We run parcel depots and put on shows at trade events, and we want one walking humanoid robot, adult size with two real hands, that can do both. It picks boxes off a table, scans them, walks a few steps and shelves them, and it should be quick enough on its legs to dance. We'd operate the fleet ourselves and pay for every repair, so our technicians must be able to open a worn joint with hand tools and put it back the same day. We'd build 150 a year. Aim for about 60,000 dollars each to build.

It should stand 1,710 mm tall and weigh 67.2 kg with its hands, because two people lift it into the van. With its arms down it has to pass a 700 mm gap between racks. It must hold 20 kg, shared between both hands, with the elbows square for as long as it's asked to, and put boxes up to 300 mm high on a shelf at 1,600 mm. Our chargers and spares are for 60 V. I want an hour of normal work on a charge, then a pack change in five minutes that doesn't disturb anything else.

The floors are flat, dry and a bit dusty, indoors, 5 to 35 °C. Whenever people are close the robot hangs slack on our gantry, whose tether ends in two shackles with 12 mm pins. Someone standing behind it must be able to kill the drives at once; falling into the tether is fine then. There'll be a lot of wiring in this thing, and I don't want it snagging on racks or wearing through at the joints.

The designer's answer:

**What the robot has to hold up**

I start with a mass budget of 76 kg, since I doubt that steel gears will let me reach 67. With 20 kg of parcel that is 96 kg, or 942 N on the floor. Rising on one leg with the thigh level asks 942 × 0.31 = 292 N m of the knee. Standing on one leg asks about 942 × 0.117 = 110 N m of hip roll. The whole weight on the tip of the toe asks about 942 × 0.16 = 151 N m of the ankle. In the arms, 10 kg on each palm with the elbow square is 98 × 0.368 = 36 N m at the elbow, and 41 with the forearm's own weight.

The height fixes the links: 57 mm from floor to ankle, 380 for the shin, 310 for the thigh, 143 up to the hip roll axis, 85 to the waist, 505 to the nod axis and 230 to the crown. That makes 1,710. The shoulders then lie at 1,320.

I use six axes in each leg, three in the waist, seven in each arm and two in the neck: 31.

**Four drives for 31 joints**

One drive size everywhere would be cheapest to stock, but the knee's drive is 150 mm across and an arm is about 82. A special drive for each joint would give technicians a dozen kinds of spare. I settle on four sizes, 150, 100, 72 and 46 mm across, with 4, 7, 12 and 8 in a robot.

Each is a bought frameless motor and a bought two-disc cycloidal reducer round a hollow shaft. A single planetary stage in the same room would give about 5:1; at the knee that is 22.5 × 5 × 0.9 = 101 N m, far short. The cycloid gives 21:1 there, and 22.5 × 21 × 0.85 = 402 N m. The others have 47, 65 and 87:1. The rated outputs are 124, 91, 46 and 14 N m, and current limits hold the peaks to 400, 200, 120 and 22.

Speed is the price. The knee motor runs free at 530 rad/s, so the joint reaches 1,440 degrees a second only without load, and about 820 at rated torque.

A crossed-roller bearing carries each output, so a link needs no bearing of its own on that side. Housings, covers and flanges are turned from 7075-T6, with the bearing seats cut in one chucking. Bearing and reducer come out at the front, while the bonded stator and its driver board stay in place. That is what lets a technician renew the gears without touching the winding, once the bonded cable tube is freed.

**Keeping the leg light at the knee**

A drive at the knee would be simplest, but each kilogram there adds 0.31² = 0.096 kg m² about the hip, and the knee would be 150 mm across. So the hip order is roll, yaw, pitch, and the knee drive lies on the pitch axis, on the outer side of the thigh, opposite the pitch drive. A rod between two 53 mm levers works the shin. The levers stay 20 degrees off dead centre at both ends of the travel, −5 and 135 degrees, where the rod sees 400 / (0.053 × sin 20°) = 22 kN. That asks for 42CrMo4 in rod and crank, and a 25 mm crank pin, ground to size.

The ankle gets two 72 mm drives in the shin, facing opposite ways, each with a push rod to the foot. Together they pitch the foot and opposed they roll it, so both motors share the larger load. I limit pitch to 150 N m, almost exactly the toe case. Roll needs 942 × 0.05 = 47 N m at the sole's edge and is limited to 100. The waist uses the same cross, pivot block and rod ends, with shorter cranks.

**Trunk, arms and hands**

The trunk could be a milled box. Two 5 mm plates of 6061, cut by laser, with milled plates screwed between them, cost much less and open from behind. Dowels carry the waist rods' force from the drive plates through the frames to the tray, because screw friction alone is too uncertain there. The pack slides out through the back, and no lead but its own crosses its way.

At shoulder and elbow the drive sits in a fork. Its output turns one cheek and a stub on its rear cap runs in the other, so the arm isn't hung from one side. At the wrist, three equal spur gears let the bend drive lie above its axis, in line with the forearm. The hand sits on the bolt circle of ISO 9409-1-31.5-4-M5, but the threads are in the palm, so a standard gripper needs an adapter. Each finger joint has a small bought servo, which is cheaper to replace than tendons are to restring.

At 150 a year, castings for the frames wouldn't repay their tools and later changes, so the frames of limbs and pelvis are milled from 7075-T6. The large covers are PC-ABS with walls of mostly 2 mm, moulded in aluminium tools, which asks for a straight pull and 1 degree of draft. Trim, panels and palms are sintered PA12 and need no tool.

**Leads through turning joints**

In the arms and the neck the leads pass most joints through hollow shafts, where turning only twists them. The legs' trunk also passes the waist yaw bore, to a fuse board behind the pelvis. From there the leads of hip pitch and knee hang in loops, because the hip needs slack for 90 degrees of yaw and 90 of abduction. These loops, the leads that arch over the hips and those beside the shins are the likeliest for a rack to catch.

**Building and opening it**

Drives are built on the bench. Pelvis, hip cradles and hip brackets come first, then the inner thigh halves. The shin, with its foot and rods, goes onto the crank pin, and the thigh closes over it on two dowels. The trunk is built up on the waist cross and the arms grow outward. Each section gets its covers as it is finished.

**Check against the brief**

- Height: met, 1,710 mm standing straight.
- Mass: missed. Trunk and head come to 23.3 kg, the legs to 2 × 19.65 and the arms with hands to 2 × 6.8, together 76.2 kg against 67.2. Steel reducers, output bearings and the knee linkage are the cause. The whole robot must shed 9 kg and whatever the leads' new covers add, and what thinner rings and rods can give, and what the frames must, has to be worked out; until then it takes a hoist on the two eyes to get it into the van, which the buyer has yet to be asked about.
- 700 mm gap: met, about 620 with the arms 3 degrees out and the palms turned in. The elbow covers then measure 2 × (243 + 277 × sin 3° + 50) = 615. Hanging quite straight, the wrists would touch the thighs.
- 20 kg with elbows square: within rated torque with the palms under the load, with 41 of 46 N m at the elbow and about 12 of 14 at the wrist, but not yet shown for as long as it's asked to. A motor that stands still heats one phase most, so its lasting torque at standstill has to be worked out. How warm the drives get is to be tested.
- Shelf at 1,600 mm: reach met. Palms halfway up a 300 mm box are at 1,750, 430 over the shoulder, and the arm is 645 long. The parcel then puts 196 × 0.48 = 94 N m on the waist, and the arms' own weight adds about 133 × 0.2 = 27. That is just over its rated 117, so it places a full load and doesn't hold it there. The hands' grip on a full load at that height is to be tested. At 120 N m, shoulder roll presses each palm on with 120 / 0.645 = 186 N, and 98 N then needs a friction of 98 / 186 = 0.53, which painted nylon on cardboard can't promise. So a full load rides up on the palms and is pushed in over the shelf's edge. The palms are then only 280 over the shoulder, and 480 forward takes √(280² + 480²) = 556 of the arm's 645. The push off the palms is to be tested.
- Scanning: to be tested. The head's stereo camera has to read the labels, and from how far it can must be worked out.
- 60 V: met for pack and drives, which all run on it. Whether the buyer's chargers suit the pack's inlet and end-of-charge voltage must be asked.
- An hour on a charge: to be tested. The pack holds 60 × 15 = 900 Wh, and computers and sensors take about 110 W.
- Pack change: four hatch screws, four pack screws and one plug; the five minutes are to be tested.
- Joint repair with hand tools: partly missed. Links and drives are held by screws, but some also sit on pressed bearings and pins, and renewing the gears means breaking the cable tube's bond, so it takes a puller and a bench. Each of those fits needs a thread to jack or draw it apart, and the cable tube a keyed sliding seat in the flange in place of its bond, while its rear bearing holds it lengthwise. Where those threads can stand without tilting a bearing or its cover, and how a key suits the tube's wall of 0.5 mm, has to be worked out. The same-day time is to be tested.
- Tether and stop: met as to pins and button. Two eyes with 16 mm holes take the 12 mm pins, and a latching button on the back opens the main switch. That switch is the only one that the button opens, so what cuts the drives if it fails closed, other than the pack's own on-off button, has to be worked out. The catch of a fall is to be tested. There are no brakes, so the robot drops into its tether.
- Leads: partly missed. Those of trunk, arms and neck are mostly inside, but those at hips and shins are exposed. Near full waist yaw or full lean the trunk's hem would brush a lead that arches over the hip, so the controller stops the waist's yaw and lean together short of it. Covers on the shins and fabric gaiters round the hips must enclose these leads, at some cost in mass. Their shapes and fastening have to be worked out, and with them the tighter limit that keeps the hem off the gaiters. Wear, the gaiters' travel and the hip drives' heat inside them are to be tested.
- Dust, heat and dancing: to be tested. Each drive's output has a lip seal, and rubber boots close the rear caps that no cover hides. With the parcel, each one-legged stance asks 110 N m of hip roll, over its rated 91, so long walks will heat it; how long it may walk so loaded has to be worked out from the motor's mean heat over a step.
- Cost: not costed. The 60,000 dollars stay open until the parts are priced for 150 a year. Four drive sizes, laser-cut trunk frames, aluminium moulds and printed trim serve it.

Other weak spots: I estimate the life of the three smaller drives' rotor bearings at only about 1,750 to 2,500 hours at rated load, which matters to an owner who pays for repairs. Larger bearings or a fixed interval for renewing them must be settled before release, and the largest drive's life reckoned too. The waist drives' output bearings are close to their static rating at the peak, so they need a stronger bearing or a lower current limit unless the maker's figures show a margin. The finger servo's 1.5 N m is high for its size and needs its supplier's word. The controller keeps the legs apart beyond about 20 degrees of adduction, and stops the thigh short of its last few degrees backward, where its cover meets the hip.

The model that follows doesn't have the lighter parts, the threads for jacking and drawing, the cable tube's key, the shin covers or the gaiters yet. I won't release it before the weight, the joint repair, the rotor bearings' life and the leads are put right and the high shelf has passed its test.

design.py (build123d, millimetres) builds the pieces and their assembly, and ends with product, the parts list, where each made piece names the folder of its shop programs. Its other words: bodies: what moves as one, the first standing still; joins: how the copies of a body hold; joints: a tree, each at 0 in the pose drawn; loops: pins that close a linkage; couples: gears, screws, belts and cables; cables: drawn only; order: each copy with the way it comes from, and how far; show: about six seconds of the product at work; yearly: how many are made in a year; spec: the ratings, loads, sizes and flows of such a product; drives: what moves each axis; tools: tool points with their payload; balances: it walks, flies, swims or balances. Part 1 of 5:

FILE: design.py
"""Full-size biped of 1710 mm: 31 body axes on four sizes of hollow cycloidal joint module, and two hands of 12 axes."""

import math
from bisect import bisect
from collections import namedtuple
from contextlib import contextmanager
from dataclasses import dataclass
from functools import cache
from itertools import accumulate

from build123d import *


# ---------------------------------------------------------------- fits and screws
PRESS = 0.02  # a pressed shaft is this much over its hole
SNUG = 0.01  # the same for a rolling bearing: k5 and N7
SLIP = 0.04  # a turned pilot or a bonded seat is this much under its hole
PILOT = 0.15  # the same for a housing's pilot in a milled link
DOWEL_PLAY = 0.03  # a dowel is pressed into one part; its hole in the other is reamed this much over size
NIP = 0.2  # a clamping flange stands this far off its seat, so that its screws squeeze the bearing at any width
SIDE_PLAY = 0.1  # at each thrust face
LEAD = 0.4  # lead-in chamfer
EASE = 0.2  # on a corner that seats in a turned one
PITCH = {2: 0.4, 2.5: 0.45, 3: 0.5, 4: 0.7, 5: 0.8, 6: 1, 8: 1.25}
CLEAR = {2: 2.4, 2.5: 2.9, 3: 3.4, 4: 4.5, 5: 5.5, 6: 6.6, 8: 9}
CAP_HEAD = {2: 3.8, 2.5: 4.5, 3: 5.5, 4: 7, 5: 8.5, 6: 10, 8: 13}  # ISO 4762
BUTTON_HEAD = {2.5: 4.7, 3: 5.7, 4: 7.6, 5: 9.5, 6: 10.5, 8: 14}  # ISO 7380
SCREW_LENGTHS = (6, 8, 10, 12, 14, 16, 20, 25, 30)
INSERT = {3: (4, 4), 5: (6, 8)}  # heat-set inserts: diameter, length


# ---------------------------------------------------------------- joint modules
@dataclass(frozen=True)
class Module:
    """One size of joint module. Its mounting face is z = 0 and its output points to +z. The inside is"""

    name: str
    d: float  # housing
    waist: float  # of the housing, between the rims that take its screws
    stator: tuple  # diameter, length
    rotor: tuple  # bore, diameter
    torque: tuple  # of the motor: rated, peak, N m
    peak: int  # at the output, N m; the driver limits the current to this
    gear_w: float  # room for the reducer
    ring_pins: tuple  # count, diameter, circle; each of the two discs has one lobe fewer
    eccentric: tuple  # throw, diameter over its rollers
    drive_pins: tuple  # on the carrier, through the discs: count, diameter, circle
    carrier: tuple  # on the flange: thread, count of screws and of pins, pin diameter, circle, height of its spigot
    lug: float  # diameter of the lugs that key the pin ring to the housing
    flats: float  # across the rotor shaft, where it turns the eccentric
    roller: tuple  # crossed-roller bearing: bore, diameter, width, diameter of the inner ring
    clamp_d: float  # its outer ring is clamped outside this diameter only
    ball: tuple  # rotor bearings: bore, diameter, width, diameter of the inner ring
    ball_set: tuple  # how many at each end; how deep the front ones are sunk in the flange, and the rear ones in the bulkhead
    steady: tuple  # the bearing of the cable tube's rear end, in the rotor shaft; sizes as for the rotor bearings
    tube: tuple  # cable tube: bore, diameter
    pilot: float  # on the bearing cover
    hub: tuple  # diameter, height, pilot
    seal_d: float
    mount: tuple  # housing screws: thread, count, circle; angle of the two dowels to each side
    out: tuple  # flange screws: thread, count, circle
    dowel: tuple  # two in the flange: diameter, length, circle
    case_dowel: float  # diameter of the housing's dowels
    cap: tuple  # rear screws: thread, circle; diameter of the rear rim
    ears: tuple  # angles of the driver board's ears, to each side of its sockets
    motor_ring: tuple  # encoder magnet on the rotor: bore, diameter, how far the cup that holds it stands behind the stator
    phase_pin: float  # the stator's terminals
    contacts: tuple  # power pins of the driver's inlet and outlet
    window: float  # in the rear cap, over both sockets
    room: float  # over the driver board

    lip, pilot_h, cover_t, carrier_t, rib_t, bulkhead_t, board_gap, board_t, cap_t, efficiency = 1.5, 2, 3, 3, 3, 2, 3, 1.6, 1.9, 0.85
    ratio = property(lambda m: m.ring_pins[0] - 1)
    roller_z = property(lambda m: -m.lip - m.roller[2])
    flange_z = property(lambda m: m.roller_z + m.carrier[4] + NIP)
    carrier_z = property(lambda m: m.roller_z - m.carrier_t)
    gear_z = property(lambda m: m.roller_z - m.gear_w)
    balls_w = property(lambda m: m.ball_set[0] * m.ball[2])
    sleeve_z = property(lambda m: (m.gear_z - m.ball_set[2], m.flange_z + m.ball_set[1]))  # the eccentric's ends, between the rotor bearings
    nose_z = property(lambda m: m.sleeve_z[1] + m.balls_w)
    collar_z = property(lambda m: m.sleeve_z[0] - m.balls_w)
    steady_z = property(lambda m: m.collar_z - 3 - m.steady[2])
    tube_z = property(lambda m: min(m.nose_z + 7, m.hub[1] + 1))
    ledge_z = property(lambda m: m.gear_z - m.bulkhead_t)
    stator_z = property(lambda m: m.gear_z - m.rib_t - m.stator[1])
    cup_z = property(lambda m: m.stator_z - m.motor_ring[2])
    board_z = property(lambda m: m.stator_z - m.board_gap)
    rear_z = property(lambda m: m.board_z - m.board_t - 0.9)
    length = property(lambda m: m.board_t + m.room + m.cap_t - m.board_z)
    waist_z = property(lambda m: (m.rear_z + 2.5 * m.cap[0] + 3.5, -m.cover_t - 2.5 * m.mount[0] - 3.5))
    brim_z = property(lambda m: 3 - m.length)
    lead_z = property(lambda m: m.rear_z - 2.2)
    journal = property(lambda m: m.ball[0] + (SNUG if m.ball[0] > 10 else SNUG / 2))
    bulkhead_d = property(lambda m: m.ring_pins[2] + 1.5)
    crown_d = property(lambda m: m.stator[0] - 0.5)
    board_d = property(lambda m: m.stator[0] - 2 * BOARD_PLAY)
    phase_r = property(lambda m: m.stator[0] / 2 - 4)
    ring_z = property(lambda m: m.stator_z - MAGNET_PROUD)
    motor_ring_t = property(lambda m: m.cup_z + MAGNET_SEAT - m.ring_z)
    motor_track = property(lambda m: m.motor_ring[1] / 2)  # radii of the two angle sensors: under the rings' edges, where the field turns in their plane
    output_track = property(lambda m: m.tube[0] / 2 + 3.3)
    output_ring_d = property(lambda m: m.tube[0] + 7)
    watts = property(lambda m: round(m.torque[0] * MOTOR_SPEED, -1))
    rated = property(lambda m: math.floor(m.torque[0] * m.ratio * m.efficiency))


L = Module("L", 150, waist=137, stator=(132, 20), rotor=(92, 102), torque=(7, 22.5), peak=400,
           gear_w=15, ring_pins=(22, 7, 108), eccentric=(1.75, 38), drive_pins=(10, 10, 74), carrier=(5, 5, 6, 68, 2), lug=9, flats=19,
           roller=(80, 120, 16, 100), clamp_d=111, ball=(20, 32, 7, 23.8), ball_set=(1, 0, 0), steady=(17, 23, 4, 18.8),
           tube=(13, 14), pilot=128, hub=(85, 3, 30), seal_d=95, cap=(4, 141, 150), ears=(20, 105, 180),
           mount=(5, 10, 141, 54), out=(6, 10, 70), dowel=(6, 14, 48), case_dowel=4, motor_ring=(85, 89, 0), phase_pin=3, contacts=(4.5, 2), window=34, room=4.5)
M = Module("M", 100, waist=93, stator=(85, 23), rotor=(50, 58), torque=(2.3, 7.35), peak=200,
           gear_w=16, ring_pins=(48, 2.3, 73), eccentric=(0.55, 27), drive_pins=(12, 7, 52), carrier=(4, 6, 5, 41, 2), lug=9, flats=16,
           roller=(50, 80, 13, 65), clamp_d=74, ball=(17, 30, 7, 21.2), ball_set=(1, 0, 2), steady=(15, 21, 4, 16.8),
           tube=(12, 13), pilot=80, hub=(60, 10, 22), seal_d=70, cap=(4, 92.5, 100), ears=(22, 110, 180),
           mount=(4, 6, 92.5, 90), out=(5, 6, 46), dowel=(5, 12, 46), case_dowel=4, motor_ring=(43, 47, 0), phase_pin=2, contacts=(3.5, 2), window=22, room=6)
S = Module("S", 72, waist=66, stator=(60, 20), rotor=(30, 37), torque=(0.85, 2.8), peak=120,
           gear_w=15, ring_pins=(66, 1.2, 51.5), eccentric=(0.28, 20), drive_pins=(6, 7, 36), carrier=(4, 3, 4, 32, 1), lug=6, flats=11.4,
           roller=(40, 56, 8, 48), clamp_d=51, ball=(12, 24, 6, 15.8), ball_set=(1, 0, 5), steady=(10, 15, 4, 11.4),
           tube=(7.5, 8.5), pilot=56, hub=(43, 8, 16), seal_d=50, cap=(3, 66, 72), ears=(27, 180),
           mount=(3, 6, 66, 90), out=(4, 6, 28), dowel=(4, 10, 32), case_dowel=3, motor_ring=(23, 27, 0), phase_pin=1.4, contacts=(2, 2), window=18, room=6)
XS = Module("XS", 46, waist=43.5, stator=(38, 13), rotor=(18, 22), torque=(0.2, 0.7), peak=22,
            gear_w=10, ring_pins=(88, 0.6, 32.5), eccentric=(0.13, 13), drive_pins=(8, 4, 21), carrier=(2, 4, 2, 16, 1), lug=5, flats=7.6,
            roller=(20, 36, 8, 28), clamp_d=31, ball=(8, 12, 3.5, 9.4), ball_set=(2, 4.5, 0.5), steady=(7, 11, 3, 8.2),
            tube=(4.5, 5.5), pilot=34, hub=(23, 6, 9), seal_d=30, cap=(3, 44, 49), ears=(27, 180),
            mount=(2, 4, 42, 135), out=(2.5, 4, 17), dowel=(3, 8, 17), case_dowel=2, motor_ring=(18, 22, 1), phase_pin=0.8, contacts=(1, 1), window=13, room=4)
CAP_SCREWS = 4
PIN_DEPTH = 5
RELIEF = 0.5  # a shoulder stands this far off the bearing ring that it mustn't touch
BOARD_EAR, BOARD_PLAY = 2.2, 0.3  # half width of a driver board's ear; round the board and its ears in the housing
LOW_SCREW = (2, 5, 4, 0.5)  # for driver boards and finger servos: thread, length, diameter and height of the head
BOOT_WALL, PLUG_HEAD, PLUG_GRIP = 2.5, 1, 0.2  # of the rubber parts that close an uncovered module
BOOT_LEADS = {"M": (30, 20), "S": (20, 20), "XS": (10,)}  # fuses of the leads that a boot's notches fit: inlet, outlet
TRUNK_WAY, STOPPER = 11, (4.5, 5)  # bore of the grommet in the waist yaw module's cap; diameter and length of the stopper for an unused outlet
CASE_DOWEL = (12, 3)  # length, and how far it stands into the link
MAGNET_SEAT, MAGNET_PROUD = 1.5, 1  # the bonded length of an encoder ring; how far its face stands behind the stator, toward its sensor
PHASE_ANGLE = 38
GAP_PAD = ((-53, -25), 106, 2.6)  # between the largest driver's transistors and its rear cap: from and to along x, width, thickness
VOLTS, MOTOR_SPEED = 60, 300  # rad/s at the rated torque; without load 530, and the smallest 700
CORES = {80: 5, 50: 3.8, 40: 3.8, 30: 2.6, 20: 2, 10: 1.5, 5: 1.1}  # diameter of an FEP core by its fuse: 10, 6, 6, 2.5, 1.5, 0.75 and 0.34 mm2
BUS, COAX, WIRE, FINGER_WIRE = 1.2, 1.3, 1, 0.6  # a twisted CAN pair, a bundle of micro-coax, and single wires
HEADER_PITCH, STOP_PITCH = 2.5, 3  # JST XH; Molex Micro-Fit 3.0, which only the stop button has
GROMMET, SMALL_GROMMET, TRUNK_GROMMET, SLEEVE = (9, 14, 8), (4.5, 7, 5), (12, 16, 8), (7, 9, 36)  # bore, diameter, length

# ---------------------------------------------------------------- skeleton: x to the robot's left, y backward, z up
ANKLE_Z, SHIN, THIGH, HIP_DROP = 57, 380, 310, 143
HIP_X, THIGH_X = 117, 7  # hip roll axis from the middle; middle of the leg from the hip yaw axis
WAIST_Z = 85  # waist cross over the hip roll axes
SHOULDER_X, SHOULDER_Z = 243, 345  # from the waist cross
UPPER_ARM, FOREARM, HAND_DROP = 277, 250, 58
FOREARM_RING = 115  # elbow to the forearm's twist joint
NECK_Z, NOD_Z = 452, 505  # face of the neck yaw module; neck pitch axis

# ---------------------------------------------------------------- pose, in degrees about +x, +y and +z
PELVIS_ROLL, WAIST_YAW, WAIST_ROLL, WAIST_PITCH, NECK_YAW, NECK_PITCH = -2, 13, 4, -2, 5, 12
LEG_POSE = {"left": dict(roll=0.3, yaw=27, pitch=-2), "right": dict(roll=2.5, yaw=-3, pitch=-13)}
RIGHT_KNEE = 19
ARM_POSE = {"left": dict(pitch=-1, roll=-21, twist=0, elbow=-5, forearm=-15, bend=0, swing=2),
            "right": dict(pitch=7, roll=15.5, twist=0, elbow=-5, forearm=-20, bend=0, swing=3)}
FIST, THUMB_POSE, SPREAD_POSE = (85, 100), (85, 70, 18), 90  # the spread servo lies across the palm

# ---------------------------------------------------------------- ranges of the left side, from standing straight
RANGE = {"hip roll": (-90, 25), "hip yaw": (-90, 90), "hip pitch": (-105, 105), "knee": (-5, 135), "ankle pitch": (-39, 39), "ankle roll": (-15, 15),
         "waist yaw": (-160, 160), "waist roll": (-20, 20), "waist pitch": (-30, 30), "neck yaw": (-70, 70), "neck pitch": (-30, 30),
         "shoulder pitch": (-170, 160), "shoulder roll": (-140, 22), "arm twist": (-150, 150), "elbow": (-131, 15),
         "forearm twist": (-150, 150), "wrist bend": (-90, 90), "wrist swing": (-45, 45), "finger": (0, 110), "spread": (SPREAD_POSE - 15, SPREAD_POSE + 5), "thumb": (0, 100)}

# ---------------------------------------------------------------- pelvis and hips, about the hip roll axes
M_PLATE, XS_PLATE, HIP_PLATE, KNEE_PLATE, SUNK_PLATE = 5, 3, 9, 10, 7  # plates that carry a module; screw heads are sunk in the last three
WAIST_FACE, YAW_FACE = 30, -30  # mounting faces of the three upright modules
CRADLE_BACK, CRADLE_FRONT, CRADLE_T, CRADLE_FLOOR, CRADLE_R = 64, -58, 8, 8, 52
CRADLE_GUSSET = (33, 4, 10)  # one at each side of the back wall: inner face, height at the wall, y of its toe
ROLL_FACE = CRADLE_BACK + M.hub[1]
FRONT_PLATE, SHIELD_RISE, SHIELD_EDGE = (-66, -59), 5, 4
PELVIS_SCREWS = [(x, z) for x in (-24, 24) for z in (-24, 18)]
PELVIS_DOWEL, PELVIS_DOWELS = (5, 12, 4.5), [(-24, -3), (24, -3)]  # in each end of the core, for the hips' torque: diameter, length, how far it stands into the plate
HIP_BEARING = (17, 35, 10, 22.8)  # 6003
BRACKET_TOP = YAW_FACE - M.hub[1]
BRACKET_RIB, BRACKET_FLARES = 5, (14, 8.5)  # the hip bracket's neck: its outboard rib, and the radii into its flange, inboard and outboard
PELVIS_BOARD, PELVIS_STANDOFF, PELVIS_LID = (122, 64), 10, 26  # behind the back plate, with the depth of its lid
HIP_LOOP = (14, 4)  # the slack of the legs' leads, between the two roll modules: radius of its bends, height of its top
PELVIS_BOARD_SCREWS = [(x, z) for x in (-56, 56) for z in (-27, 27)]
PELVIS_PLUGS = {"right knee": (-36, -22, 50), "right hip pitch": (-12, -22, 40), "left hip pitch": (12, -22, 40), "left knee": (36, -22, 50),
                "right hip roll": (-36, 22, 30), "trunk": (-12, 22, 80), "waist yaw": (12, 22, 20), "left hip roll": (36, 22, 30), "bus": (-54, 4, 0)}  # x, z, fuse

# ---------------------------------------------------------------- thigh, about the hip pitch axis
ROD_GAP, INNER_WEB, THIGH_HALF, KNEE_GAP = 7, 12, 27, 19 + SIDE_PLAY  # from the middle of the leg
PITCH_FACE, KNEE_FACE = -INNER_WEB - 1 - HIP_PLATE, 22
DRUM_R, DRUM_FLAT = L.d / 2 + 2, L.d / 2 - 2
THIGH_SCREWS = [(-17, -91), (-40, -108), (-33, -180), (-25, -252)]
THIGH_DOWEL, THIGH_DOWELS = (8, 24), [(-31, -91), (-26, -238)]  # they pass the knee rod's force from one half to the other
THIGH_COVER_SCREW, THIGH_POSTS = (KNEE_FACE - KNEE_PLATE / 2, 0), [(side * (THIGH_HALF + 5.5), -125) for side in (-1, 1)]
HIP_CAP_R, HIP_CAP_ANGLE = DRUM_R + 0.5, 126  # inside; its two screws, from the top
KNEE_CRANK, KNEE_LEVER_ANGLE, KNEE_ROD_T = 53, 25, 10  # the lever stays 20 degrees off dead centre at both ends: 22 kN in the rod at 400 N m
KNEE_ROD_EYE, KNEE_ROD_EDGES = 21, (-7.5, 16.5)
KNEE_BUSH = (25, 28, 35, 1.5, 3)  # ISO 3547-1, flanged, on the knee's crank pin: bore, diameter, flange and its thickness, radius at the bore's mouth
KNEE_CRANK_FACE = KNEE_ROD_T / 2 + KNEE_BUSH[3] + SIDE_PLAY
KNEE_CRANK_T, KNEE_CRANK_HUB, KNEE_ROOT_R = KNEE_FACE - L.hub[1] - KNEE_CRANK_FACE, 6, 2.5  # thickness under the pin and under the screws' heads; fillet at the pin's foot
KNEE_CRANK_PIN = (KNEE_BUSH[0] - SLIP, KNEE_CRANK_FACE + KNEE_ROD_T / 2 + SIDE_PLAY)  # diameter, length
PIN_CAP = (32, 1, 12, 3)  # keeps the rod on that pin: diameter and thickness of its rim and of its boss
ROOT_R = 0.5  # at the foot of the other cranks' pins
KNEE_PIN = (KNEE_CRANK * math.sin(math.radians(KNEE_LEVER_ANGLE)), -KNEE_CRANK * math.cos(math.radians(KNEE_LEVER_ANGLE)))
KNEE_PIN_LENGTH, KEEPER = 28, (KNEE_PIN[0] - 12.5, KNEE_PIN[1])  # a sunk washer overlaps each end of the rod's pin in the shin
KEEPER_SEAT, KEEPER_WASHER = KNEE_PIN_LENGTH / 2 + SIDE_PLAY, (4.3, 12, 1)  # ISO 7093
ROD_BEARING = (17, 30, 14, 10)  # GE17-UK-2RS, in the shin: bore, diameter, widths of the inner and outer ring
NEEDLES, NEEDLE_SEAT = (20, 26, 12), 6  # HK2012
AXLE_END, AXLE_THREAD = (16, 4), 19

# ---------------------------------------------------------------- shin and foot; the waist shares cross, block and cranks
SHIN_HALF = 18
ANKLE_DRIVES = {"upper": (1, (-4, -102)), "lower": (-1, (-12, -177))}  # the side that the crank is on (1: outer), and the axis
KNEE_WAY, SHIN_WAY = (-14, -48), (-37, -136)  # cable holes above and between the two
CRANK, WAIST_CRANK, CRANK_T, ROD_X = 46, 36, 7, 33
ROD_END = dict(bore=10, ball=18, neck=12.5, width=14, eye=26, thick=7, reach=36, thread=12, nut=4)
STUD, STUD_THREAD, STUD_WASHER = ROD_END["bore"] - PRESS, 8, (6.4, 12, 1.6)  # a rod end sits on a plain stud, and an M6 screw clamps it
ROD_SHAFT = ROD_X + ROD_END["width"] / 2 - NIP  # half length
CROSS_PIN, BUSH = 10, (12, 18, 8)  # bush: diameter, flange, length under the flange
EAR, LUG = 9, 30  # inner faces of the fork's ears and the block's lugs
BLOCK_DROP, BLOCK_T = 45, 7
SOLE_T = 5
TOE, HEEL = (0, -112, 50), (0, 52, 38)
INSTEP_SCREWS = [(0, -56), (0, -84)]

# ---------------------------------------------------------------- torso frame, about the waist cross
FRAME_Y, FRAME_T, TRAY_Z, WAIST_DRIVE_Z = 55, 5, (40, 48), 105
WAIST_DRIVE_X = ROD_X + ROD_END["width"] / 2 + CRANK_T + S.hub[1]
FORK_REACH, FORK_HALF, CHEEK_T, CHEEK_R = 76, 35, 7, 28  # shoulder and elbow forks
FORK_BASE, FORK_NECK = 12, 14  # thickness and half width of their base
SHOULDER_FACE = SHOULDER_X - FORK_REACH - M.hub[1]
SHOULDER_PLATE_X, NECK_PLATE_Z = SHOULDER_FACE + M.brim_z, NECK_Z + XS.brim_z
TRAY_TIES, WAIST_TIES, SHOULDER_TIES, NECK_TIES = (-62, 0, 62), (-32, 32), (-44, -8, 44), (-50, 50)  # screws in the edges of the cross plates
WAIST_DOWEL, WAIST_DOWELS = (4, 12), (-22, 22)  # in each edge of a waist drive plate; the lower one passes the push rod's force to the frame
DOWEL_SLOT = 1  # the upper one keeps the plate from turning, in a slot that leaves it this much room up and down
TRAY_DOWELS = [(x, sum(TRAY_Z) / 2) for x in (10, -54)]  # in each edge of the tray: the first passes the rods' force on to the cross, and the second lies in a level slot
BEZEL_SLEEVE = (4.3, 6, 2.5)  # steel, in the shoulder bezel under each screw: bore, diameter, length
BEZEL_GROOVE = (74, 78)
BATTERY = (164, 150, 132, 218)  # width, depth, height, height of its middle
BATTERY_SCREWS = [(x, BATTERY[3] + z) for x in (-91, 91) for z in (-45, 45)]
CONSOLE, CONSOLE_Y, BATTERY_PLUG = (64, 28, 256), 98, (50, 270)  # the pack's on-off button and charge inlet: width, height, height of the middle; its main socket
HATCH, HATCH_SCREWS = (200, 142), [(x, BATTERY[3] + z) for x in (-91, 91) for z in (-61, 61)]
UNITS = {"AI computer": (100, 100, 70, (0, 344)), "Control computer": (120, 76, 28, (0, 330)), "Converter": (100, 40, 14, (0, 108)), "Speaker": (50, 30, 14, (0, 68))}  # width, height, depth, place
POWER_BOARD, POWER_BOARD_Z, STANDOFF = (150, 60), 324, 6
POWER_SCREWS = [(x, y) for x in (-70, 70) for y in (-25, 25)]
POWER_PLUGS = {"right arm": (-48, -17, 30), "legs": (-24, -17, 80), "neck": (0, -17, 5), "waist": (24, -17, 20), "left arm": (48, -17, 30), "battery": (30, 17, 0),
               "converter": (66, 8, 5), "stop": (-66, 8, 0), "right fan": (-56, 24, 0), "left fan": (56, 24, 0), "bus": (-68, -16, 0)}  # from the board's middle; fuse
FAN, FANS = (40, 10, 32), [(-22, 379), (22, 379)]  # size, depth, screw spacing
CHEST_SCREWS = [(x * s, z) for x, z in ((84, 57), (74, 384)) for s in (-1, 1)]
BACK_SCREWS = [(x * s, z) for x, z in ((84, 85), (58, 380)) for s in (-1, 1)]
EYE_X, EYE_Z = SHOULDER_PLATE_X - SUNK_PLATE / 2, 18  # the lifting eyes stand on the shoulder plates' edges, this far over the shoulder axis
EYE_T, EYE_FOOT, EYE_REACH, EYE_R, EYE_HOLE = 8, 12, 46, 14, 16
STOP_BUTTON, STOP_SEAT = (0, 105), 88
IMU_AT, UNIT_EAR = (0, -32), 4

# ---------------------------------------------------------------- arms
FORK_BEARING = (15, 24, 5, 17.9)  # 6802
FORK_FACE, FORK_TURN = FORK_HALF - S.hub[1], 30  # the flange is turned so that its dowels miss the cable groove
TRUNNION_Z = -FORK_FACE - FORK_HALF
CHEEK_SCREWS = [(-7, 55), (7, 55)]
CHEEK_DOWEL, CHEEK_DOWELS, CHEEK_TOP = (5, 12), [(-8, 63.5), (8, 63.5)], (70, 6)  # they keep the second cheek from turning on the fork; its end, and the radius of its corners
POD_SCREWS = [(-23, 0), (23, 0)]
INSET_SEAT = FORK_HALF + CHEEK_T + 2
SPINE = (19, 31)
TWIST_FACE = FORK_REACH + S.hub[1] - UPPER_ARM
ARM_POSTS, FOREARM_POSTS, WRIST_POSTS = [(0, -72), (0, -112)], [(23.5, -47), (23.5, -57)], [(-12, 45), (15, 45)]
FOREARM_SPINE, WRIST_BRIDGE = 9, 9  # half widths
WRIST_TOP = FOREARM - FOREARM_RING - XS.hub[1]
WRIST_HALF, WRIST_CHEEK, BEND_DRIVE_Z, SWING_FACE = 27, 6, 75, -18
WRIST_BEARING, GEAR_BEARING = (12, 21, 5, 14.9), (20, 32, 7, 23.8)  # 6801, and 6804 beside the gear
SWING_TURN, CUP_END, LEAD_POCKET = 155, 11.5, -4  # the swing module's sockets look toward the hollow journal; rim of the cup, and floor of the lead's pocket in its wall
WRIST_SCREWS = [(y, z) for y in (-4.5, 4.5) for z in (45, WRIST_TOP - 4.5)]
WRIST_BOSS, WRIST_SIDE_SCREW, WRIST_SIDE_SEAT = (30, 2), (11, 42), -40  # on the wrist covers: diameter and height of the boss at each end of the bend axis; the screw in each half's side
GEAR_TEETH, GEAR_W, BACKLASH = 25, 7, 0.06  # three equal spur gears lead from the bend drive to the wrist cross
IDLER_Z, GEAR_X = BEND_DRIVE_Z / 2, WRIST_HALF + GEAR_BEARING[2] + 1.3
BEND_FACE = GEAR_X - XS.hub[1]
GEAR_RECESS, GEAR_CIRCLE, GEAR_DOWEL = 1.5, 13, (4, 12)  # the wrist gear sits on its journal's end, with two dowels and four M3 screws on one circle
GEAR_MODULE = IDLER_Z / GEAR_TEETH
GEAR_D = GEAR_MODULE * (GEAR_TEETH + 2)
IDLER_BUSH = (10, 12, GEAR_W)
STRAP_T, STRAP_HALF = 8, 9  # of the hand bracket
HAND_FLANGE = (4, 31.5, 20)  # screws, circle and pilot of ISO 9409-1-31.5-4-M5; the threads are in the palm and there is no dowel
HAND_FLANGE_T, HAND_WAY = 6, (0, -41)

# ---------------------------------------------------------------- left hand, about its flange
FINGERS = {"index": 36, "middle": 12, "ring": -12, "little": -36}
KNUCKLE_Z, PHALANX, FINGERTIP, FINGER_W, FINGER_D = -100, 48, 43, 21, 24
THUMB_AT = (38, -8, -27)
SERVO, SERVO_CORNER, SERVO_HEAD = (17, 20, 33), 5, (12, 16)  # width, depth and length behind its axis; its head, between the next link's ears: width, diameter
SERVO_SOCKET, SERVO_OUTLET = (6, 4), 55  # its inlet is sunk in its back: size, depth; its outlet is on its head, at the middle of a finger's travel
RIBBON_LOOP = 7.5  # how far the ribbon between two servos swings out in the link
SERVO_HUB, FINGER_KEY = 10, (5, 20)  # a square key through the hub turns the link
SERVO_SCREW, SERVO_WALL, SERVO_THREAD = (0, 30), 1.4, 4.5  # one M2 screw holds each servo in its pocket, by any of its four sides
PALM_BACK = 12
HAND_SCREWS = [(-20, -23), (20, -23)]
HAND_BOARD, HAND_BOARD_SIZE = (-20, -10, -45), (30, 30, 20)

# ---------------------------------------------------------------- head, about the neck pitch axis
NOD_FACE, HEAD_FRAME_T, SENSOR_Z, SENSOR_T = 20, 8, 160, 3
FACE_WINDOW = (77, 59, 50, 114)  # half widths at top and bottom, sill, lintel
BROW, BROW_SEAM = (56, 134, 168), (76, 173)  # half width, sill, lintel; half width and height of the seam over it
BAND_ANGLE, BAND_Y, BAND_W, BAND_TOP, BAND_PROUD = 15, -72, 42, 168, 4
NECK_HOLE = (3, 68)  # middle, width
HEAD_SEAT, HEAD_BAR, HEAD_SCREWS = 33, 11, [(5, 0), (15, 0)]
HEAD_POSTS = [(x * s, z) for x, z in ((34, 38.5), (68, 148)) for s in (-1, 1)]
SENSOR_SCREWS = [(-77, 0), (77, 0)]
LIDAR_Y, CAMERA_Y, MICROPHONE_Y, MICROPHONE_EAR = -28, -78, 36, 5
LIDAR_SCREWS = [(x, LIDAR_Y + y) for x in (-24, 24) for y in (-18, 18)]
CAMERA_SCREWS = [(-22.5, CAMERA_Y), (22.5, CAMERA_Y)]

# ---------------------------------------------------------------- skins: rows of z, x from, x to, y from, y to, fullness (2 is an ellipse)
WALL, SEAM, BOND, POST_FLOOR, WELL_BOSS, DRAFT = 2, 0.15, 0.1, 3, 9.4, 1
REACH = 130  # beyond the deepest half shell
PILLAR = 50  # M3 hexagon pillars between a frame and a deep cover
TORSO_SKIN = ((24, -123, 123, -87, 85, 3.3), (60, -128, 128, -92, 88, 3.2), (110, -130, 130, -99, 90, 3), (190, -141, 141, -113, 96, 2.8),
              (270, -159, 159, -121, 102, 2.9), (330, -165, 165, -115, 102, 3.2), (385, -164, 164, -98, 95, 3.2), (407, -155, 155, -86, 89, 3),
              (427, -122, 122, -74, 82, 2.5), (448, -93, 93, -62, 74, 2.2), (462, -73, 73, -53, 65, 2))
NECKLINE = (46, 444, 452)  # half width, height in front and behind
BELLY_Z, BELLY_SCREWS = 17, [(-65, 0), (65, 0)]
FLANK, FLANK_BACK = ((150, 340, 3), (58, 100, 20), (56, 70, 6), (92, 76, 40), (176, 180, 10)), 12  # corners of a flank panel; its distance from the side seam
CHEST_SEAM = ((136, 392), (108, 384), (82, 360), (68, 310), (60, 230), (53, 150), (50, 70))
COLLAR_SEAM = ((134, 390), (106, 405), (74, 417), (38, 424))
COLLAR_VENTS = [(-42, 441), (42, 441)]
HEAD_SKIN = ((-27, -39, 39, -46, 30, 3.2), (-8, -51, 51, -74, 38, 2.8), (25, -68, 68, -92, 50, 2.6), (72, -84, 84, -101, 72, 2.4), (118, -93, 93, -116, 92, 2.5),
             (158, -95, 95, -116, 98, 2.5), (190, -84, 84, -97, 89, 2.3), (214, -58, 58, -66, 66, 2.1), (226, -30, 30, -34, 34, 2), (230, -6, 6, -7, 7, 2))
THIGH_SKIN = ((-352, -51, 53, -41, 44, 2.8), (-310, -56, 58, -51, 56, 3), (-270, -55, 57, -55, 64, 3), (-200, -59, 62, -63, 73, 3), (-130, -67, 73, -71, 78, 3),
              (-80, -75, 91, -76, 80, 3.8), (-45, -82, 98, -81, 82, 5.8), (0, -86, 96, -85, 85, 8.2))
THIGH_SEAM, THIGH_HEM = (-25, 0.6), (-337, -0.24)  # height in the middle, and slope across
THIGH_CUFF = 42  # a crease this far over the hem
UPPER_ARM_SKIN = ((-191, -41, 41, -41, 41, 2), (-115, -42, 42, -43, 43, 2.1), (-72, -40, 40, -42, 42, 2.4), (-42, -34, 34, -41, 41, 4), (0, -34, 34, -41, 41, 8))
FOREARM_SKIN = ((-114, -37, 37, -36, 36, 2), (-92, -35, 35, -31, 36, 2.4), (-70, -35, 35, -28, 37, 3.6), (-46, -34, 34, -29, 38, 4.5), (-22, -34, 34, -37, 40, 7), (0, -34, 34, -41, 41, 8))
SHOULDER_SKIN = ((0, -54, 54, -41, 41, 5), (25, -54, 54, -38, 38, 4.5), (50, -52, 52, -33, 33, 3.5), (66, -49, 49, -33, 33, 2.9), (79, -43, 43, -36, 36, 2.3))
ELBOW_SKIN = ((0, -50, 50, -40, 40, 5), (30, -50, 50, -38, 38, 3.8), (60, -48, 48, -39, 39, 2.5), (84, -41, 41, -41, 41, 2))
WRIST_SKIN = ((0, -40.5, 48.5, -24, 24, 8), (20, -41, 49, -25, 25, 7.4), (45, -42, 49.5, -32, 32, 4.6), (75, -43, 49.5, -35, 35, 4.2), (96, -42, 48, -36, 36, 3.2),
              (116, -38, 40, -36, 36, 2.3), (134, -37, 37, -36, 36, 2))
PALM_SKIN = ((-88, -47, 47, -12.5, 12.5, 8), (-72, -47, 47, -16, 17, 5), (-45, -47, 47, -24, 21, 4), (-24, -42, 42, -25, 22, 3.4), (-10, -28, 28, -23, 22, 2.4), (0, -21, 21, -21, 21, 2))
INSTEP_SKIN = ((40, -43, 43, -32, 32, 1.1), (62, -45, 45, -22, 22, 1.2), (88, -47, 47, -14, 14, 1.5), (114, -48, 48, -10, 10, 2), (138, -41, 41, -8, 8, 2.2),
               (153, -26, 26, -6, 6, 2.2), (160, -9, 9, -4, 4, 2.2))  # along the foot, from the ankle to the toe


# ================================================================ sketches and features
def circle_of(count, diameter, start=0.0, centre=(0, 0)):
    """Points evenly spaced on a bolt circle."""
    return [polar(diameter / 2, start + 360 * k / count, centre) for k in range(count)]


def polar(radius, angle, centre=(0, 0)):
    return (centre[0] + radius * math.cos(math.radians(angle)), centre[1] + radius * math.sin(math.radians(angle)))


def disc(d, at=(0, 0)):
    return Face(Wire.make_circle(d / 2, Plane((*at, 0))))


def outline(*corners):
    """A polygon through (u, v) or (u, v, corner radius)."""
    points, ends, edges = [Vector(*c[:2]) for c in corners], [], []
    for k, (p, corner) in enumerate(zip(points, corners)):
        a, b = (points[k - 1] - p).normalized(), (points[(k + 1) % len(points)] - p).normalized()
        radius, half = corner[2] if len(corner) > 2 else 0, math.radians(a.get_angle(b)) / 2
        ends.append((p + a * (radius / math.tan(half)), p + b * (radius / math.tan(half))))
        if radius:
            edges.append(Edge.make_three_point_arc(ends[-1][0], p + (a + b).normalized() * (radius / math.sin(half) - radius), ends[-1][1]))
    edges += [Edge.make_line(ends[k - 1][1], e[0]) for k, e in enumerate(ends) if (ends[k - 1][1] - e[0]).length > 1e-6]
    return Face(Wire(edges))


def panel(u0, u1, v0, v1, radius=0):
    return outline((u0, v0, radius), (u1, v0, radius), (u1, v1, radius), (u0, v1, radius))


def wrap(*wheels):
    """The outline of a band laid anticlockwise round circles (u, v, radius); a negative radius presses in from outside."""
    runs, edges = [], []
    for (u0, v0, r0), (u1, v1, r1) in zip(wheels, wheels[1:] + wheels[:1]):
        normal = math.degrees(math.atan2(v1 - v0, u1 - u0) - math.acos((r0 - r1) / math.hypot(u1 - u0, v1 - v0)))
        runs.append((polar(r0, normal, (u0, v0)), polar(r1, normal, (u1, v1)), normal))
    for k, (u, v, r) in enumerate(wheels):
        before, after = runs[k - 1], runs[k]
        turn = (after[2] - before[2]) % 360 - 360 * (r < 0)
        edges += [Edge.make_three_point_arc(before[1], polar(r, before[2] + turn / 2, (u, v)), after[0]), Edge.make_line(after[0], after[1])]
    return Face(Wire(edges))


def square(size):
    return panel(-size / 2, size / 2, -size / 2, size / 2)


def root(half, level, radius):
    """The two fillets at the foot of a web that rises from a level, or hangs from it if the radius is negative."""
    reach = half + abs(radius)
    return (panel(-reach, reach, level, level + radius) - [disc(2 * abs(radius), (u, level + radius)) for u in (-reach, reach)]).face()


def spot(axis, point, level):
    """The point in space of a sketch point: sketches across x are (y, z), across y (x, z), across z (x, y)."""
    u, v = point
    return {"x": (level, u, v), "y": (u, level, v), "z": (u, v, level)}[axis]


def sketch_plane(axis, level):
    return {"x": Plane.YZ.offset(level), "y": Plane.XZ.offset(-level), "z": Plane.XY.offset(level)}[axis]


def prism(sketch, axis, start, end):
    return Solid.extrude(sketch_plane(axis, start) * sketch, spot(axis, (0, 0), end - start))


def pad(sketch, axis, start, end):
    """Extrudes a sketch along an axis, between two levels."""
    add(prism(sketch, axis, start, end))


def pocket(sketch, axis, start, end):
    add(prism(sketch, axis, start, end), mode=Mode.SUBTRACT)


def trim(sketch, axis, start=-600, end=600):
    add(prism(sketch, axis, start, end), mode=Mode.INTERSECT)


def holes(points, d, axis, start, end):
    add([prism(disc(d, p), axis, start, end) for p in points], mode=Mode.SUBTRACT)


def tapped(points, d, axis, face, end):
    """Blind threads, with the core drill two pitches deeper."""
    holes(points, d - PITCH[d], axis, face, end + math.copysign(2 * PITCH[d], end - face))
    holes(points, d, axis, face, end)


def sunk(points, d, axis, face, seat, end):
    """Counterbored clearance holes: the head goes in at face and bears on seat."""
    holes(points, CLEAR[d], axis, face, end)
    holes(points, CAP_HEAD[d] + 1 - 0.5 * (d < 4), axis, face, seat)


def seat(d, axis, mouth, end, at=(0, 0)):
    """A pilot bore or bearing seat, with a lead-in at its mouth."""
    holes([at], d, axis, mouth, end)
    add(Solid.make_cone(d / 2 + LEAD, d / 2, LEAD, Plane(spot(axis, at, mouth), z_dir=spot(axis, (0, 0), end - mouth))), mode=Mode.SUBTRACT)


def turned(*corners, mode=Mode.ADD):
    """Revolves a section about z; its corners are (diameter, z) or (diameter, z, chamfer)."""
    points, section = [Vector(c[0] / 2, 0, c[1]) for c in corners], []
    for k, (p, corner) in enumerate(zip(points, corners)):
        section += [p + (q - p).normalized() * corner[2] for q in (points[k - 1], points[(k + 1) % len(points)])] if len(corner) > 2 else [p]
    revolve(Face(Wire.make_polygon(section)), Axis.Z, mode=mode)


def make_ring(bore, d, width, *chamfer):
    with BuildPart() as part:
        turned((bore, 0, *chamfer), (d, 0, *chamfer), (d, width, *chamfer), (bore, width, *chamfer))
    return part.part


def mirrored(piece, plane=Plane.YZ):
    with BuildPart() as part:
        add(piece.mirror(plane))
    return part.part


def mount_holes(m, centre=(0, 0), turn=0):
    return circle_of(m.mount[1], m.mount[2], turn, centre)


def flange_holes(m, centre=(0, 0), turn=0):
    return circle_of(m.out[1], m.out[2], 180 / m.out[1] + turn, centre)


def cap_holes(m, centre=(0, 0)):
    return circle_of(CAP_SCREWS, m.cap[1], 180 / CAP_SCREWS, centre)


def phase_pins(m):
    """The stator's three terminals, opposite the lead notch."""
    return [polar(m.phase_r, 180 + k * PHASE_ANGLE) for k in (-1, 0, 1)]


def board_screws(m, inward=0):
    return [polar(m.stator[0] / 2 + BOARD_EAR - inward, angle) for angle in sorted({side * a % 360 for a in m.ears for side in (-1, 1)})]


def board_ears(m, play=0):
    return [wrap((*foot, BOARD_EAR + play), (*tip, BOARD_EAR + play)) for foot, tip in zip(board_screws(m, 2 * BOARD_EAR), board_screws(m))]


def case_dowels(m, centre=(0, 0), turn=0):
    return [polar(m.mount[2] / 2, turn + side * m.mount[3], centre) for side in (-1, 1)]


def rear_dowels(m):
    return circle_of(2, m.cap[1], 90)


def flange_dowels(m, centre=(0, 0), turn=0):
    return circle_of(2, m.dowel[2], turn, centre)


def ring_lugs(m):
    return circle_of(m.mount[1] // 2, m.roller[1], 90 / m.mount[1])


def carrier_holes(m, pins=False):
    return circle_of(m.carrier[1], m.carrier[3], pins * 180 / m.carrier[1])


def carrier_screw(m):
    """Standard, length, head diameter, and the level that its sunk head bears on."""
    d = m.carrier[0]
    standard, head, high = ("ISO7380", BUTTON_HEAD[d], 0.55 * d) if d in BUTTON_HEAD else ("ISO4762", CAP_HEAD[d], d)
    level = m.carrier_z + high + 0.1
    return standard, longest(m.flange_z - level + d + 3.2), head, level


def longest(room):
    return max(n for n in SCREW_LENGTHS if n <= room + 1e-6)


def socket_place(m, outlet):
    """The middle between the power pins of a driver's inlet or outlet, at either end of the cap's window."""
    pin = m.contacts[outlet]
    y = m.window / 2 - pin - 2.2
    return math.sqrt((m.board_d / 2 - 2.3 - pin / 2) ** 2 - (y + pin / 2 + 0.9) ** 2), -y if outlet else y


def plug_window(m, reach=None):
    """Over the driver board's two sockets, so that they are plugged from outside and their leads can leave sideways or rearward."""
    return panel(math.floor(socket_place(m, False)[0] - m.contacts[0] / 2 - 3), reach or m.d, -m.window / 2, m.window / 2, 3)


def carry(m, axis, face, far, centre=(0, 0), turn=0, head_at=None):
    """Pilot bore, dowel holes and screw holes in a plate that carries a module by its front; the heads are sunk where the plate is thick."""
    d = m.mount[0]
    seat(m.pilot, axis, face, far, centre)
    holes(case_dowels(m, centre, turn), m.case_dowel + DOWEL_PLAY, axis, face, far)
    if abs(far - face) >= SUNK_PLATE:
        sunk(mount_holes(m, centre, turn), d, axis, far, head_at or far + math.copysign(d, face - far), face)
    else:
        holes(mount_holes(m, centre, turn), CLEAR[d], axis, face, far)


def carry_by_rear(m, face, far):
    """Recess, dowel holes, screw holes and plug window in a flange across z that carries a module by its rear cap."""
    seat(m.crown_d, "z", face, face + math.copysign(3.2, far - face))
    holes(cap_holes(m), CLEAR[m.cap[0]], "z", face, far)
    holes(rear_dowels(m), m.case_dowel + DOWEL_PLAY, "z", face, far)
    pocket(plug_window(m, m.d / 2 + 4).rotate(Axis.Z, 180), "z", face, far)


def dowel_seats(m, axis, face, far, centre=(0, 0), turn=0):
    """For the two dowels of an output flange; they are blind in a thick link."""
    d, depth = m.dowel[0], m.dowel[1] / 2 + 1
    holes(flange_dowels(m, centre, turn), d + DOWEL_PLAY, axis, face, far if abs(far - face) <= depth + 4 else face + math.copysign(depth, far - face))


def on_flange(m, axis, face, far, centre=(0, 0), turn=0, head_at=None, grommet=None, shut=False):
    """Pilot recess, cable hole, dowel holes and screw holes where a link sits on a module's output flange. Where no lead passes, the link shuts the cable tube."""
    dowel_seats(m, axis, face, far, centre, turn)
    seat(m.hub[2], axis, face, face + math.copysign(m.pilot_h + 0.5, far - face), centre)
    if not shut:
        holes([centre], (grommet or m.tube)[1], axis, face, far)
    if head_at is None:
        holes(flange_holes(m, centre, turn), CLEAR[m.out[0]], axis, face, far)
    else:
        sunk(flange_holes(m, centre, turn), m.out[0], axis, far, head_at, face)


# ================================================================ sculpted skins
def barrel(rows, way):
    """Closes the end row (1: the top, -1: the bottom) as a drum about x, with the same fullness at its rim."""
    z, x0, x1, _, radius, n = rows[-1 if way > 0 else 0]
    more = []
    for angle in (18, 36, 52, 65, 75, 83):
        rise, half = math.sin(math.radians(angle)), radius * math.cos(math.radians(angle))
        inset = (x1 - x0) / 2 * (1 - (1 - rise**n) ** (1 / n))
        more.append((z + way * radius * rise, x0 + inset, x1 - inset, -half, half, n - (n - 3) * rise**2))
    return (*rows, *more) if way > 0 else (*more[::-1], *rows)

def even(rows):
    """Rows at even steps, on curves that pass through the given ones and never overshoot them."""
    steps = [math.hypot(b[0] - a[0], max(abs(v - u) for u, v in zip(a[1:5], b[1:5]))) for a, b in zip(rows, rows[1:])]
    rates = [[(v - u) / h for u, v in zip(a, b)] for a, b, h in zip(rows, rows[1:], steps)]
    slopes = [rates[0], *([2 * p * q / (p + q) if p * q > 0 else 0 for p, q in zip(a, b)] for a, b in zip(rates, rates[1:])), rates[-1]]
    run, out, count = [0, *accumulate(steps)], [], min(2 * len(rows) + 2, 24)
    for i in range(count):
        k = min(bisect(run, s := i * run[-1] / (count - 1)), len(steps)) - 1
        t, h = (s - run[k]) / steps[k], steps[k]
        out.append([(1 + 2 * t) * (1 - t) ** 2 * a + t * (1 - t) ** 2 * h * p + t * t * (3 - 2 * t) * b + t * t * (t - 1) * h * q
                    for a, b, p, q in zip(rows[k], rows[k + 1], slopes[k], slopes[k + 1])])
    return out


def girth(z, x0, x1, y0, y1, n, count=32):
    """Points round one row. They start at a rear corner, where no seam runs."""
    points = []
    for k in range(count):
        c, s = polar(1, 45 + 360 * k / count)
        reach = (abs(c) ** n + abs(s) ** n) ** (-1 / n)
        points.append(Vector((x0 + x1) / 2 + (x1 - x0) / 2 * reach * c, reach * s * (y1 if s > 0 else -y0), z))
    return points


@cache
def skin(rows, depth=0.0, shut=(False, False), pull=None):
    """The smooth solid through the rows, or the room that lies a depth under it, which runs out at the ends that aren't shut. It tapers along a mould's pull."""
    steps = even(rows)
    grid = rings = [girth(*row) for row in steps]
    if depth:
        rings = [[p - (ring[(j + 1) % len(ring)] - ring[j - 1]).cross(grid[min(i + 1, len(grid) - 1)][j] - grid[max(i - 1, 0)][j]).normalized() * depth
                  for j, p in enumerate(ring)] for i, ring in enumerate(grid)]
        for end, inward in ((0, 1), (-1, -1)):
            rings[end] = [Vector(p.X, p.Y, rows[end][0] + inward * (depth if shut[end] else -0.5)) for p in rings[end]]
    if pull:
        rings = [[drafted(p, row, rows[0][0], rows[-1][0], *pull) for p in ring] for ring, row in zip(rings, steps)]
    return Solid.make_loft([Wire([Edge.make_spline(ring, periodic=True, parameters=list(range(len(ring) + 1)))]) for ring in rings])


def drafted(p, row, low, high, axis, side):
    _, x0, x1, y0, y1, _ = row
    lean, share = side * (p.X if axis == "x" else p.Y) * math.tan(math.radians(DRAFT)), lambda v, a, b: (2 * v - a - b) / (b - a)
    return p - Vector(share(p.X, x0, x1) * (axis == "y"), share(p.Y, y0, y1) * (axis == "x"), share(p.Z, low, high)) * lean


# ================================================================ mouldings
# The cavity leaves along side * axis from the parting at level. It forms the outer body and the cuts; the core forms the room, the bosses in it and the ports in the rim.
Moulding = namedtuple("Moulding", "axis side level outer room bosses cuts ports")


def half_shell(rows, shut, axis, side, bosses=(), cuts=(), ports=()):
    pull, level = (axis, side), side * SEAM
    outer = skin(rows, 0.0, shut, pull) & prism(panel(-600, 600, -600, 600), axis, level, side * 600)
    return Moulding(axis, side, level, outer, skin(rows, WALL, shut, pull), bosses, cuts, ports)


def moulded(m):
    with BuildPart() as part:
        add(m.outer)
        add(m.room.cut(*m.bosses) if m.bosses else m.room, mode=Mode.SUBTRACT)
        if m.cuts or m.ports:
            add([*m.cuts, *m.ports], mode=Mode.SUBTRACT)
    return part.part


def flare(sketch, axis, start, end, angle=DRAFT):
    """An extrusion that widens from start to end."""
    rim = sketch.outer_wire()
    wider = rim.offset_2d(abs(end - start) * math.tan(math.radians(angle)), Kind.INTERSECTION)
    return Solid.make_loft([sketch_plane(axis, start) * rim, sketch_plane(axis, end) * wider], ruled=True)


def cones(points, d, axis, start, end, angle=DRAFT):
    length = abs(end - start)
    return [Solid.make_cone(d / 2, d / 2 + length * math.tan(math.radians(angle)), length, Plane(spot(axis, p, start), z_dir=spot(axis, (0, 0), end - start))) for p in points]


def wells(points, axis, foot, side):
    """The bosses and the cuts for M3 button screws that go in from outside."""
    floor, end = foot + side * POST_FLOOR, side * REACH
    return cones(points, WELL_BOSS, axis, foot, end), cones(points, BUTTON_HEAD[3] + 0.9, axis, floor, end) + [prism(disc(CLEAR[3], p), axis, foot, floor) for p in points]


def insert_bosses(points, axis, foot, side):
    """Cored bosses for M3 heat-set inserts, in a cover that shows no screws."""
    floor, end = foot + side * (INSERT[3][1] + 1), foot + side * 70
    return [boss - prism(disc(INSERT[3][0], p), axis, foot, floor) - pin
            for p, boss, pin in zip(points, cones(points, 7, axis, foot, end, 0.6), cones(points, INSERT[3][0], axis, floor, end, -0.6))]


def groove(strip, rows, shut, side):
    """A line half a wall deep, in a cover that is pulled along y."""
    return strip - skin(rows, WALL / 2, shut, ("y", side))


# ================================================================ joint module pieces
def make_housing(m):
    """Stator and driver board go in from the rear; the board's ears are screwed onto ledges in the rim.

    Bulkhead, pin ring and output bearing go in from the front, against the rib, and come out that way for service.
    """
    bore, front, back = m.roller[1] - SNUG, -m.cover_t, m.gear_z - m.rib_t
    ledge, depth, (screw, _, rim) = m.bulkhead_d - 2.5, CASE_DOWEL[0] - CASE_DOWEL[1] + 1, m.cap
    with BuildPart() as part:
        turned((bore, front, LEAD), (m.d, front, LEAD), (m.d, m.waist_z[1]), (m.waist, m.waist_z[1]), (m.waist, m.waist_z[0]), (rim, m.waist_z[0]), (rim, m.rear_z, LEAD),
               (m.stator[0], m.rear_z, LEAD), (m.stator[0], back), (ledge, back), (ledge, m.ledge_z), (m.bulkhead_d, m.ledge_z), (m.bulkhead_d, m.gear_z, EASE), (bore, m.gear_z))
        holes(ring_lugs(m), m.lug, "z", front, m.gear_z + 3)
        for notch in board_ears(m, BOARD_PLAY):
            pocket(notch, "z", m.rear_z, m.board_z)
        tapped(board_screws(m), LOW_SCREW[0], "z", m.board_z, m.board_z + LOW_SCREW[1] - m.board_t + 1)
        tapped(mount_holes(m), m.mount[0], "z", front, front - 2 * m.mount[0] - 2)
        tapped(cap_holes(m), screw, "z", m.rear_z, m.rear_z + 2 * screw + 2)
        holes(case_dowels(m), m.case_dowel, "z", front, -depth)
        holes(rear_dowels(m), m.case_dowel, "z", m.rear_z, m.brim_z + depth)
    return part.part


def make_bearing_cover(m):
    """The mounting screws draw it onto the output bearing's outer ring, and so clamp that and the pin ring against the housing's rib. It holds the seal."""
    bore, under = m.roller[1] - SNUG, NIP - m.cover_t
    with BuildPart() as part:
        turned((m.seal_d, m.pilot_h, LEAD), (m.pilot - PILOT, m.pilot_h, LEAD), (m.pilot - PILOT, 0), (m.d, 0, EASE), (m.d, under, EASE), (bore, under, LEAD),
               (bore, -m.lip), (m.clamp_d, -m.lip), (m.clamp_d, RELIEF - m.lip), (m.seal_d, RELIEF - m.lip))
        holes(mount_holes(m), CLEAR[m.mount[0]], "z", under, 0)
        holes(case_dowels(m), m.case_dowel + DOWEL_PLAY, "z", under, 0)
    return part.part


def make_output_flange(m):
    """The output bearing's inner ring is clamped between its shoulder and the pin carrier. The cable tube butts against a step in its bore."""
    (hub_d, top, pilot), journal = m.hub, m.roller[0] + SNUG
    bore, race, floor = m.tube[1] + SLIP, m.ball[1] - SNUG, m.nose_z
    (_, length, _, level), thread = carrier_screw(m), m.carrier[0]
    with BuildPart() as part:
        turned((m.tube[0], top + m.pilot_h, LEAD), (pilot - SLIP, top + m.pilot_h, LEAD), (pilot - SLIP, top), (hub_d, top, LEAD), (hub_d, -m.lip), (journal, -m.lip),
               (journal, m.flange_z, LEAD), (race, m.flange_z, LEAD), (race, floor), (m.ball[1] - 1.6, floor), (m.ball[1] - 1.6, floor + RELIEF),
               (bore, floor + RELIEF, EASE), (bore, m.tube_z), (m.tube[0], m.tube_z))
        tapped(flange_holes(m), m.out[0], "z", top, top - m.out[0] - 3.1 - 1.5 * PITCH[m.out[0]])
        holes(flange_dowels(m), m.dowel[0], "z", top, top - m.dowel[1] / 2 - 1)
        tapped(carrier_holes(m), thread, "z", m.flange_z, level + length + 1.6 * PITCH[thread])
        holes(carrier_holes(m, pins=True), m.carrier[2], "z", m.flange_z, m.flange_z + PIN_DEPTH + 0.6)
    return part.part


def make_bulkhead(m):
    """Closes the gear room and carries the rear rotor bearing. It lies flush in the housing's rib, under the pin ring."""
    d, race, floor = m.bulkhead_d + PRESS, m.ball[1] - SNUG, m.collar_z
    with BuildPart() as part:
        turned((race, m.gear_z, LEAD), (d, m.gear_z, EASE), (d, m.ledge_z, LEAD), (m.ball[1] + 4, m.ledge_z),
               (m.ball[1] + 4, floor - 1, LEAD), (m.ball[1] - 1.6, floor - 1), (m.ball[1] - 1.6, floor), (race, floor))
    return part.part


def make_rotor_shaft(m):
    """A hollow shaft with the cup that carries the magnets, a seat for the cable tube's bearing, and two flats for the eccentric."""
    bore, neck, cup, race = m.tube[1] + 0.6, m.ball[3] - 0.4, m.rotor[0] - SLIP, m.steady[1] - SNUG
    boss, web, floor = m.collar_z - 1.5, m.steady_z + 2.5, m.steady_z + m.steady[2]
    shoulder = [(m.ball[1], boss), (m.ball[1], web), (cup, web)] if cup > m.ball[1] + 10 else [(cup, boss)]
    with BuildPart() as part:
        turned((bore, m.nose_z), (m.journal, m.nose_z, 0.3), (m.journal, m.collar_z), (neck, m.collar_z), (neck, boss), *shoulder, (cup, m.cup_z, 0.3), (m.rotor[0] - 3, m.cup_z, 0.3),
               (m.rotor[0] - 3, m.steady_z), (race, m.steady_z, 0.3), (race, floor), (m.steady[1] - 1.2, floor), (m.steady[1] - 1.2, floor + 0.3), (bore, floor + 0.3))
        for side in (-1, 1):
            pocket(panel(side * m.flats / 2, side * m.flats, -m.flats, m.flats), "z", m.sleeve_z[0], m.nose_z)
    return part.part


def make_cable_tube(m):
    """Turns with the output and shields the leads from the rotor. Its rear journal runs in the rotor shaft, and the output encoder's ring lies against the journal's shoulder."""
    (bore, d), journal, front, shoulder = m.tube, m.steady[0] - PRESS, m.steady_z + m.steady[2], m.stator_z + MAGNET_SEAT
    with BuildPart() as part:
        turned((bore, m.tube_z), (d, m.tube_z, EASE), (d, front), (journal, front, 0.3), (journal, shoulder), (d, shoulder), (d, m.stator_z), (bore, m.stator_z))
    return part.part


def make_rear_cap(m, trunnion=False):
    """Its spigot lies on the driver board's rim; the crown is the pilot when the module is mounted by its rear. Leads are drawn in through the hole in its middle."""
    inside, board, back, bore = m.stator[0] - 3, m.board_z - m.board_t, -m.length, m.tube[1]
    stub = [(FORK_BEARING[3] - 0.4, back), (FORK_BEARING[3] - 0.4, TRUNNION_Z), (FORK_BEARING[0] + SNUG, TRUNNION_Z),
            (FORK_BEARING[0] + SNUG, TRUNNION_Z - FORK_BEARING[2], LEAD), (bore, TRUNNION_Z - FORK_BEARING[2], LEAD)] if trunnion else [(bore, back, LEAD)]
    with BuildPart() as part:
        turned((bore, back + m.cap_t, LEAD), (inside, back + m.cap_t), (inside, board), (m.stator[0] - SLIP, board, 0.3), (m.stator[0] - SLIP, m.rear_z), (m.cap[2], m.rear_z),
               (m.cap[2], m.brim_z, LEAD), (m.crown_d - PILOT, m.brim_z), (m.crown_d - PILOT, back, LEAD), *stub)
        holes(cap_holes(m), CLEAR[m.cap[0]], "z", m.rear_z, m.brim_z)
        holes(rear_dowels(m), m.case_dowel + DOWEL_PLAY, "z", m.rear_z, m.brim_z)
        pocket(plug_window(m), "z", board, back)
    return part.part


def window_boot(m):
    """Bonded into the window of an uncovered module once it is plugged: a roof flush with the crown, and a wall on the housing with a notch for each lead"""
    inside, back, slope = m.crown_d - 1, -m.length, (m.rear_z + m.length) * math.tan(math.radians(DRAFT))
    plan = Face((plug_window(m) & disc(inside + 2 * BOOT_WALL)).face().outer_wire().offset_2d(-slope, Kind.INTERSECTION))
    roof, ports = back + m.cap_t, []
    for outlet, fuse in enumerate(BOOT_LEADS[m.name]):
        (x, y), half = socket_place(m, outlet), CORES[fuse]
        top = m.lead_z - half / 2 - 1
        ports.append(prism(outline((y - half - 0.2, m.rear_z), (y - half, top, 1.2), (y + half, top, 1.2), (y + half + 0.2, m.rear_z)), "x", x, m.d / 2))
    room = cones([(0, 0)], inside, "z", roof, m.rear_z)[0] & (outer := flare(plan, "z", back, m.rear_z))
    return Moulding("z", -1, m.rear_z, outer, room, [], [], [port & outer for port in ports])


def make_window_boot(m):
    return moulded(window_boot(m))


def make_plug(hole, length, bore=0):
    """A rubber blanking plug or, with a bore, a grommet; its head lies on z = 0. Drawn free: the shank is squeezed into its hole."""
    with BuildPart() as part:
        turned((bore, -length), (hole + PLUG_GRIP, -length, LEAD), (hole + PLUG_GRIP, 0), (hole + 3, 0), (hole + 3, PLUG_HEAD, LEAD), (bore, PLUG_HEAD))
    return part.part


def make_stator(m):
    """Potted winding, with three terminals that are soldered into the driver board."""
    with BuildPart() as part:
        pad(disc(m.stator[0] - SLIP), "z", m.stator_z, m.stator_z + m.stator[1])
        pocket(disc(m.rotor[1] + 1), "z", m.stator_z, 0)
        for pin in phase_pins(m):
            pad(disc(m.phase_pin + 1.4, pin), "z", m.stator_z, m.board_z)
            pad(disc(m.phase_pin, pin), "z", m.board_z, m.board_z - m.board_t - 1)
    return part.part


def make_pin_ring(m):
    """Its bore is drawn over the crests of its pins. The lugs take the reaction and keep it centred when the housing is warm."""
    (_, pin, circle), d = m.ring_pins, m.roller[1] - SLIP
    clamp = max(circle, m.clamp_d)
    with BuildPart() as part:
        turned((clamp, m.roller_z), (d, m.roller_z), (d, m.gear_z, EASE), (circle - pin, m.gear_z), (circle - pin, m.carrier_z), (clamp, m.carrier_z))
        for lug in ring_lugs(m):
            pad((disc(m.lug - PRESS, lug) - disc(d - 1)).face(), "z", m.roller_z, m.gear_z + 3.5)
    return part.part


def make_pin_carrier(m):
    """A plate with the pins that the discs drive, a spigot in the output bearing, and the pins that drive the flange."""
    (count, pin, circle), (_, _, head, level), top = m.drive_pins, carrier_screw(m), m.flange_z - NIP
    with BuildPart() as part:
        turned((m.ball[1] - 1.6, top), (m.roller[0] - SLIP, top, EASE), (m.roller[0] - SLIP, m.roller_z), (m.hub[0] + 3, m.roller_z), (m.hub[0] + 3, m.carrier_z), (m.ball[1] - 1.6, m.carrier_z))
        for at in circle_of(count, circle, 180 / count):
            pad(disc(pin, at), "z", m.carrier_z, m.gear_z + 0.5)
        for at in carrier_holes(m, pins=True):
            pad(disc(m.carrier[2] + PRESS, at), "z", top, m.flange_z + PIN_DEPTH)
        holes(carrier_holes(m), CLEAR[m.carrier[0]], "z", m.carrier_z, top)
        holes(carrier_holes(m), head + 0.4, "z", m.carrier_z, level)
    return part.part


def disc_levels(m):
    """Front and back of each cycloid disc."""
    back = m.gear_z + 0.3
    middle = (m.carrier_z + back) / 2
    return (m.carrier_z, middle + 0.1), (middle - 0.1, back)
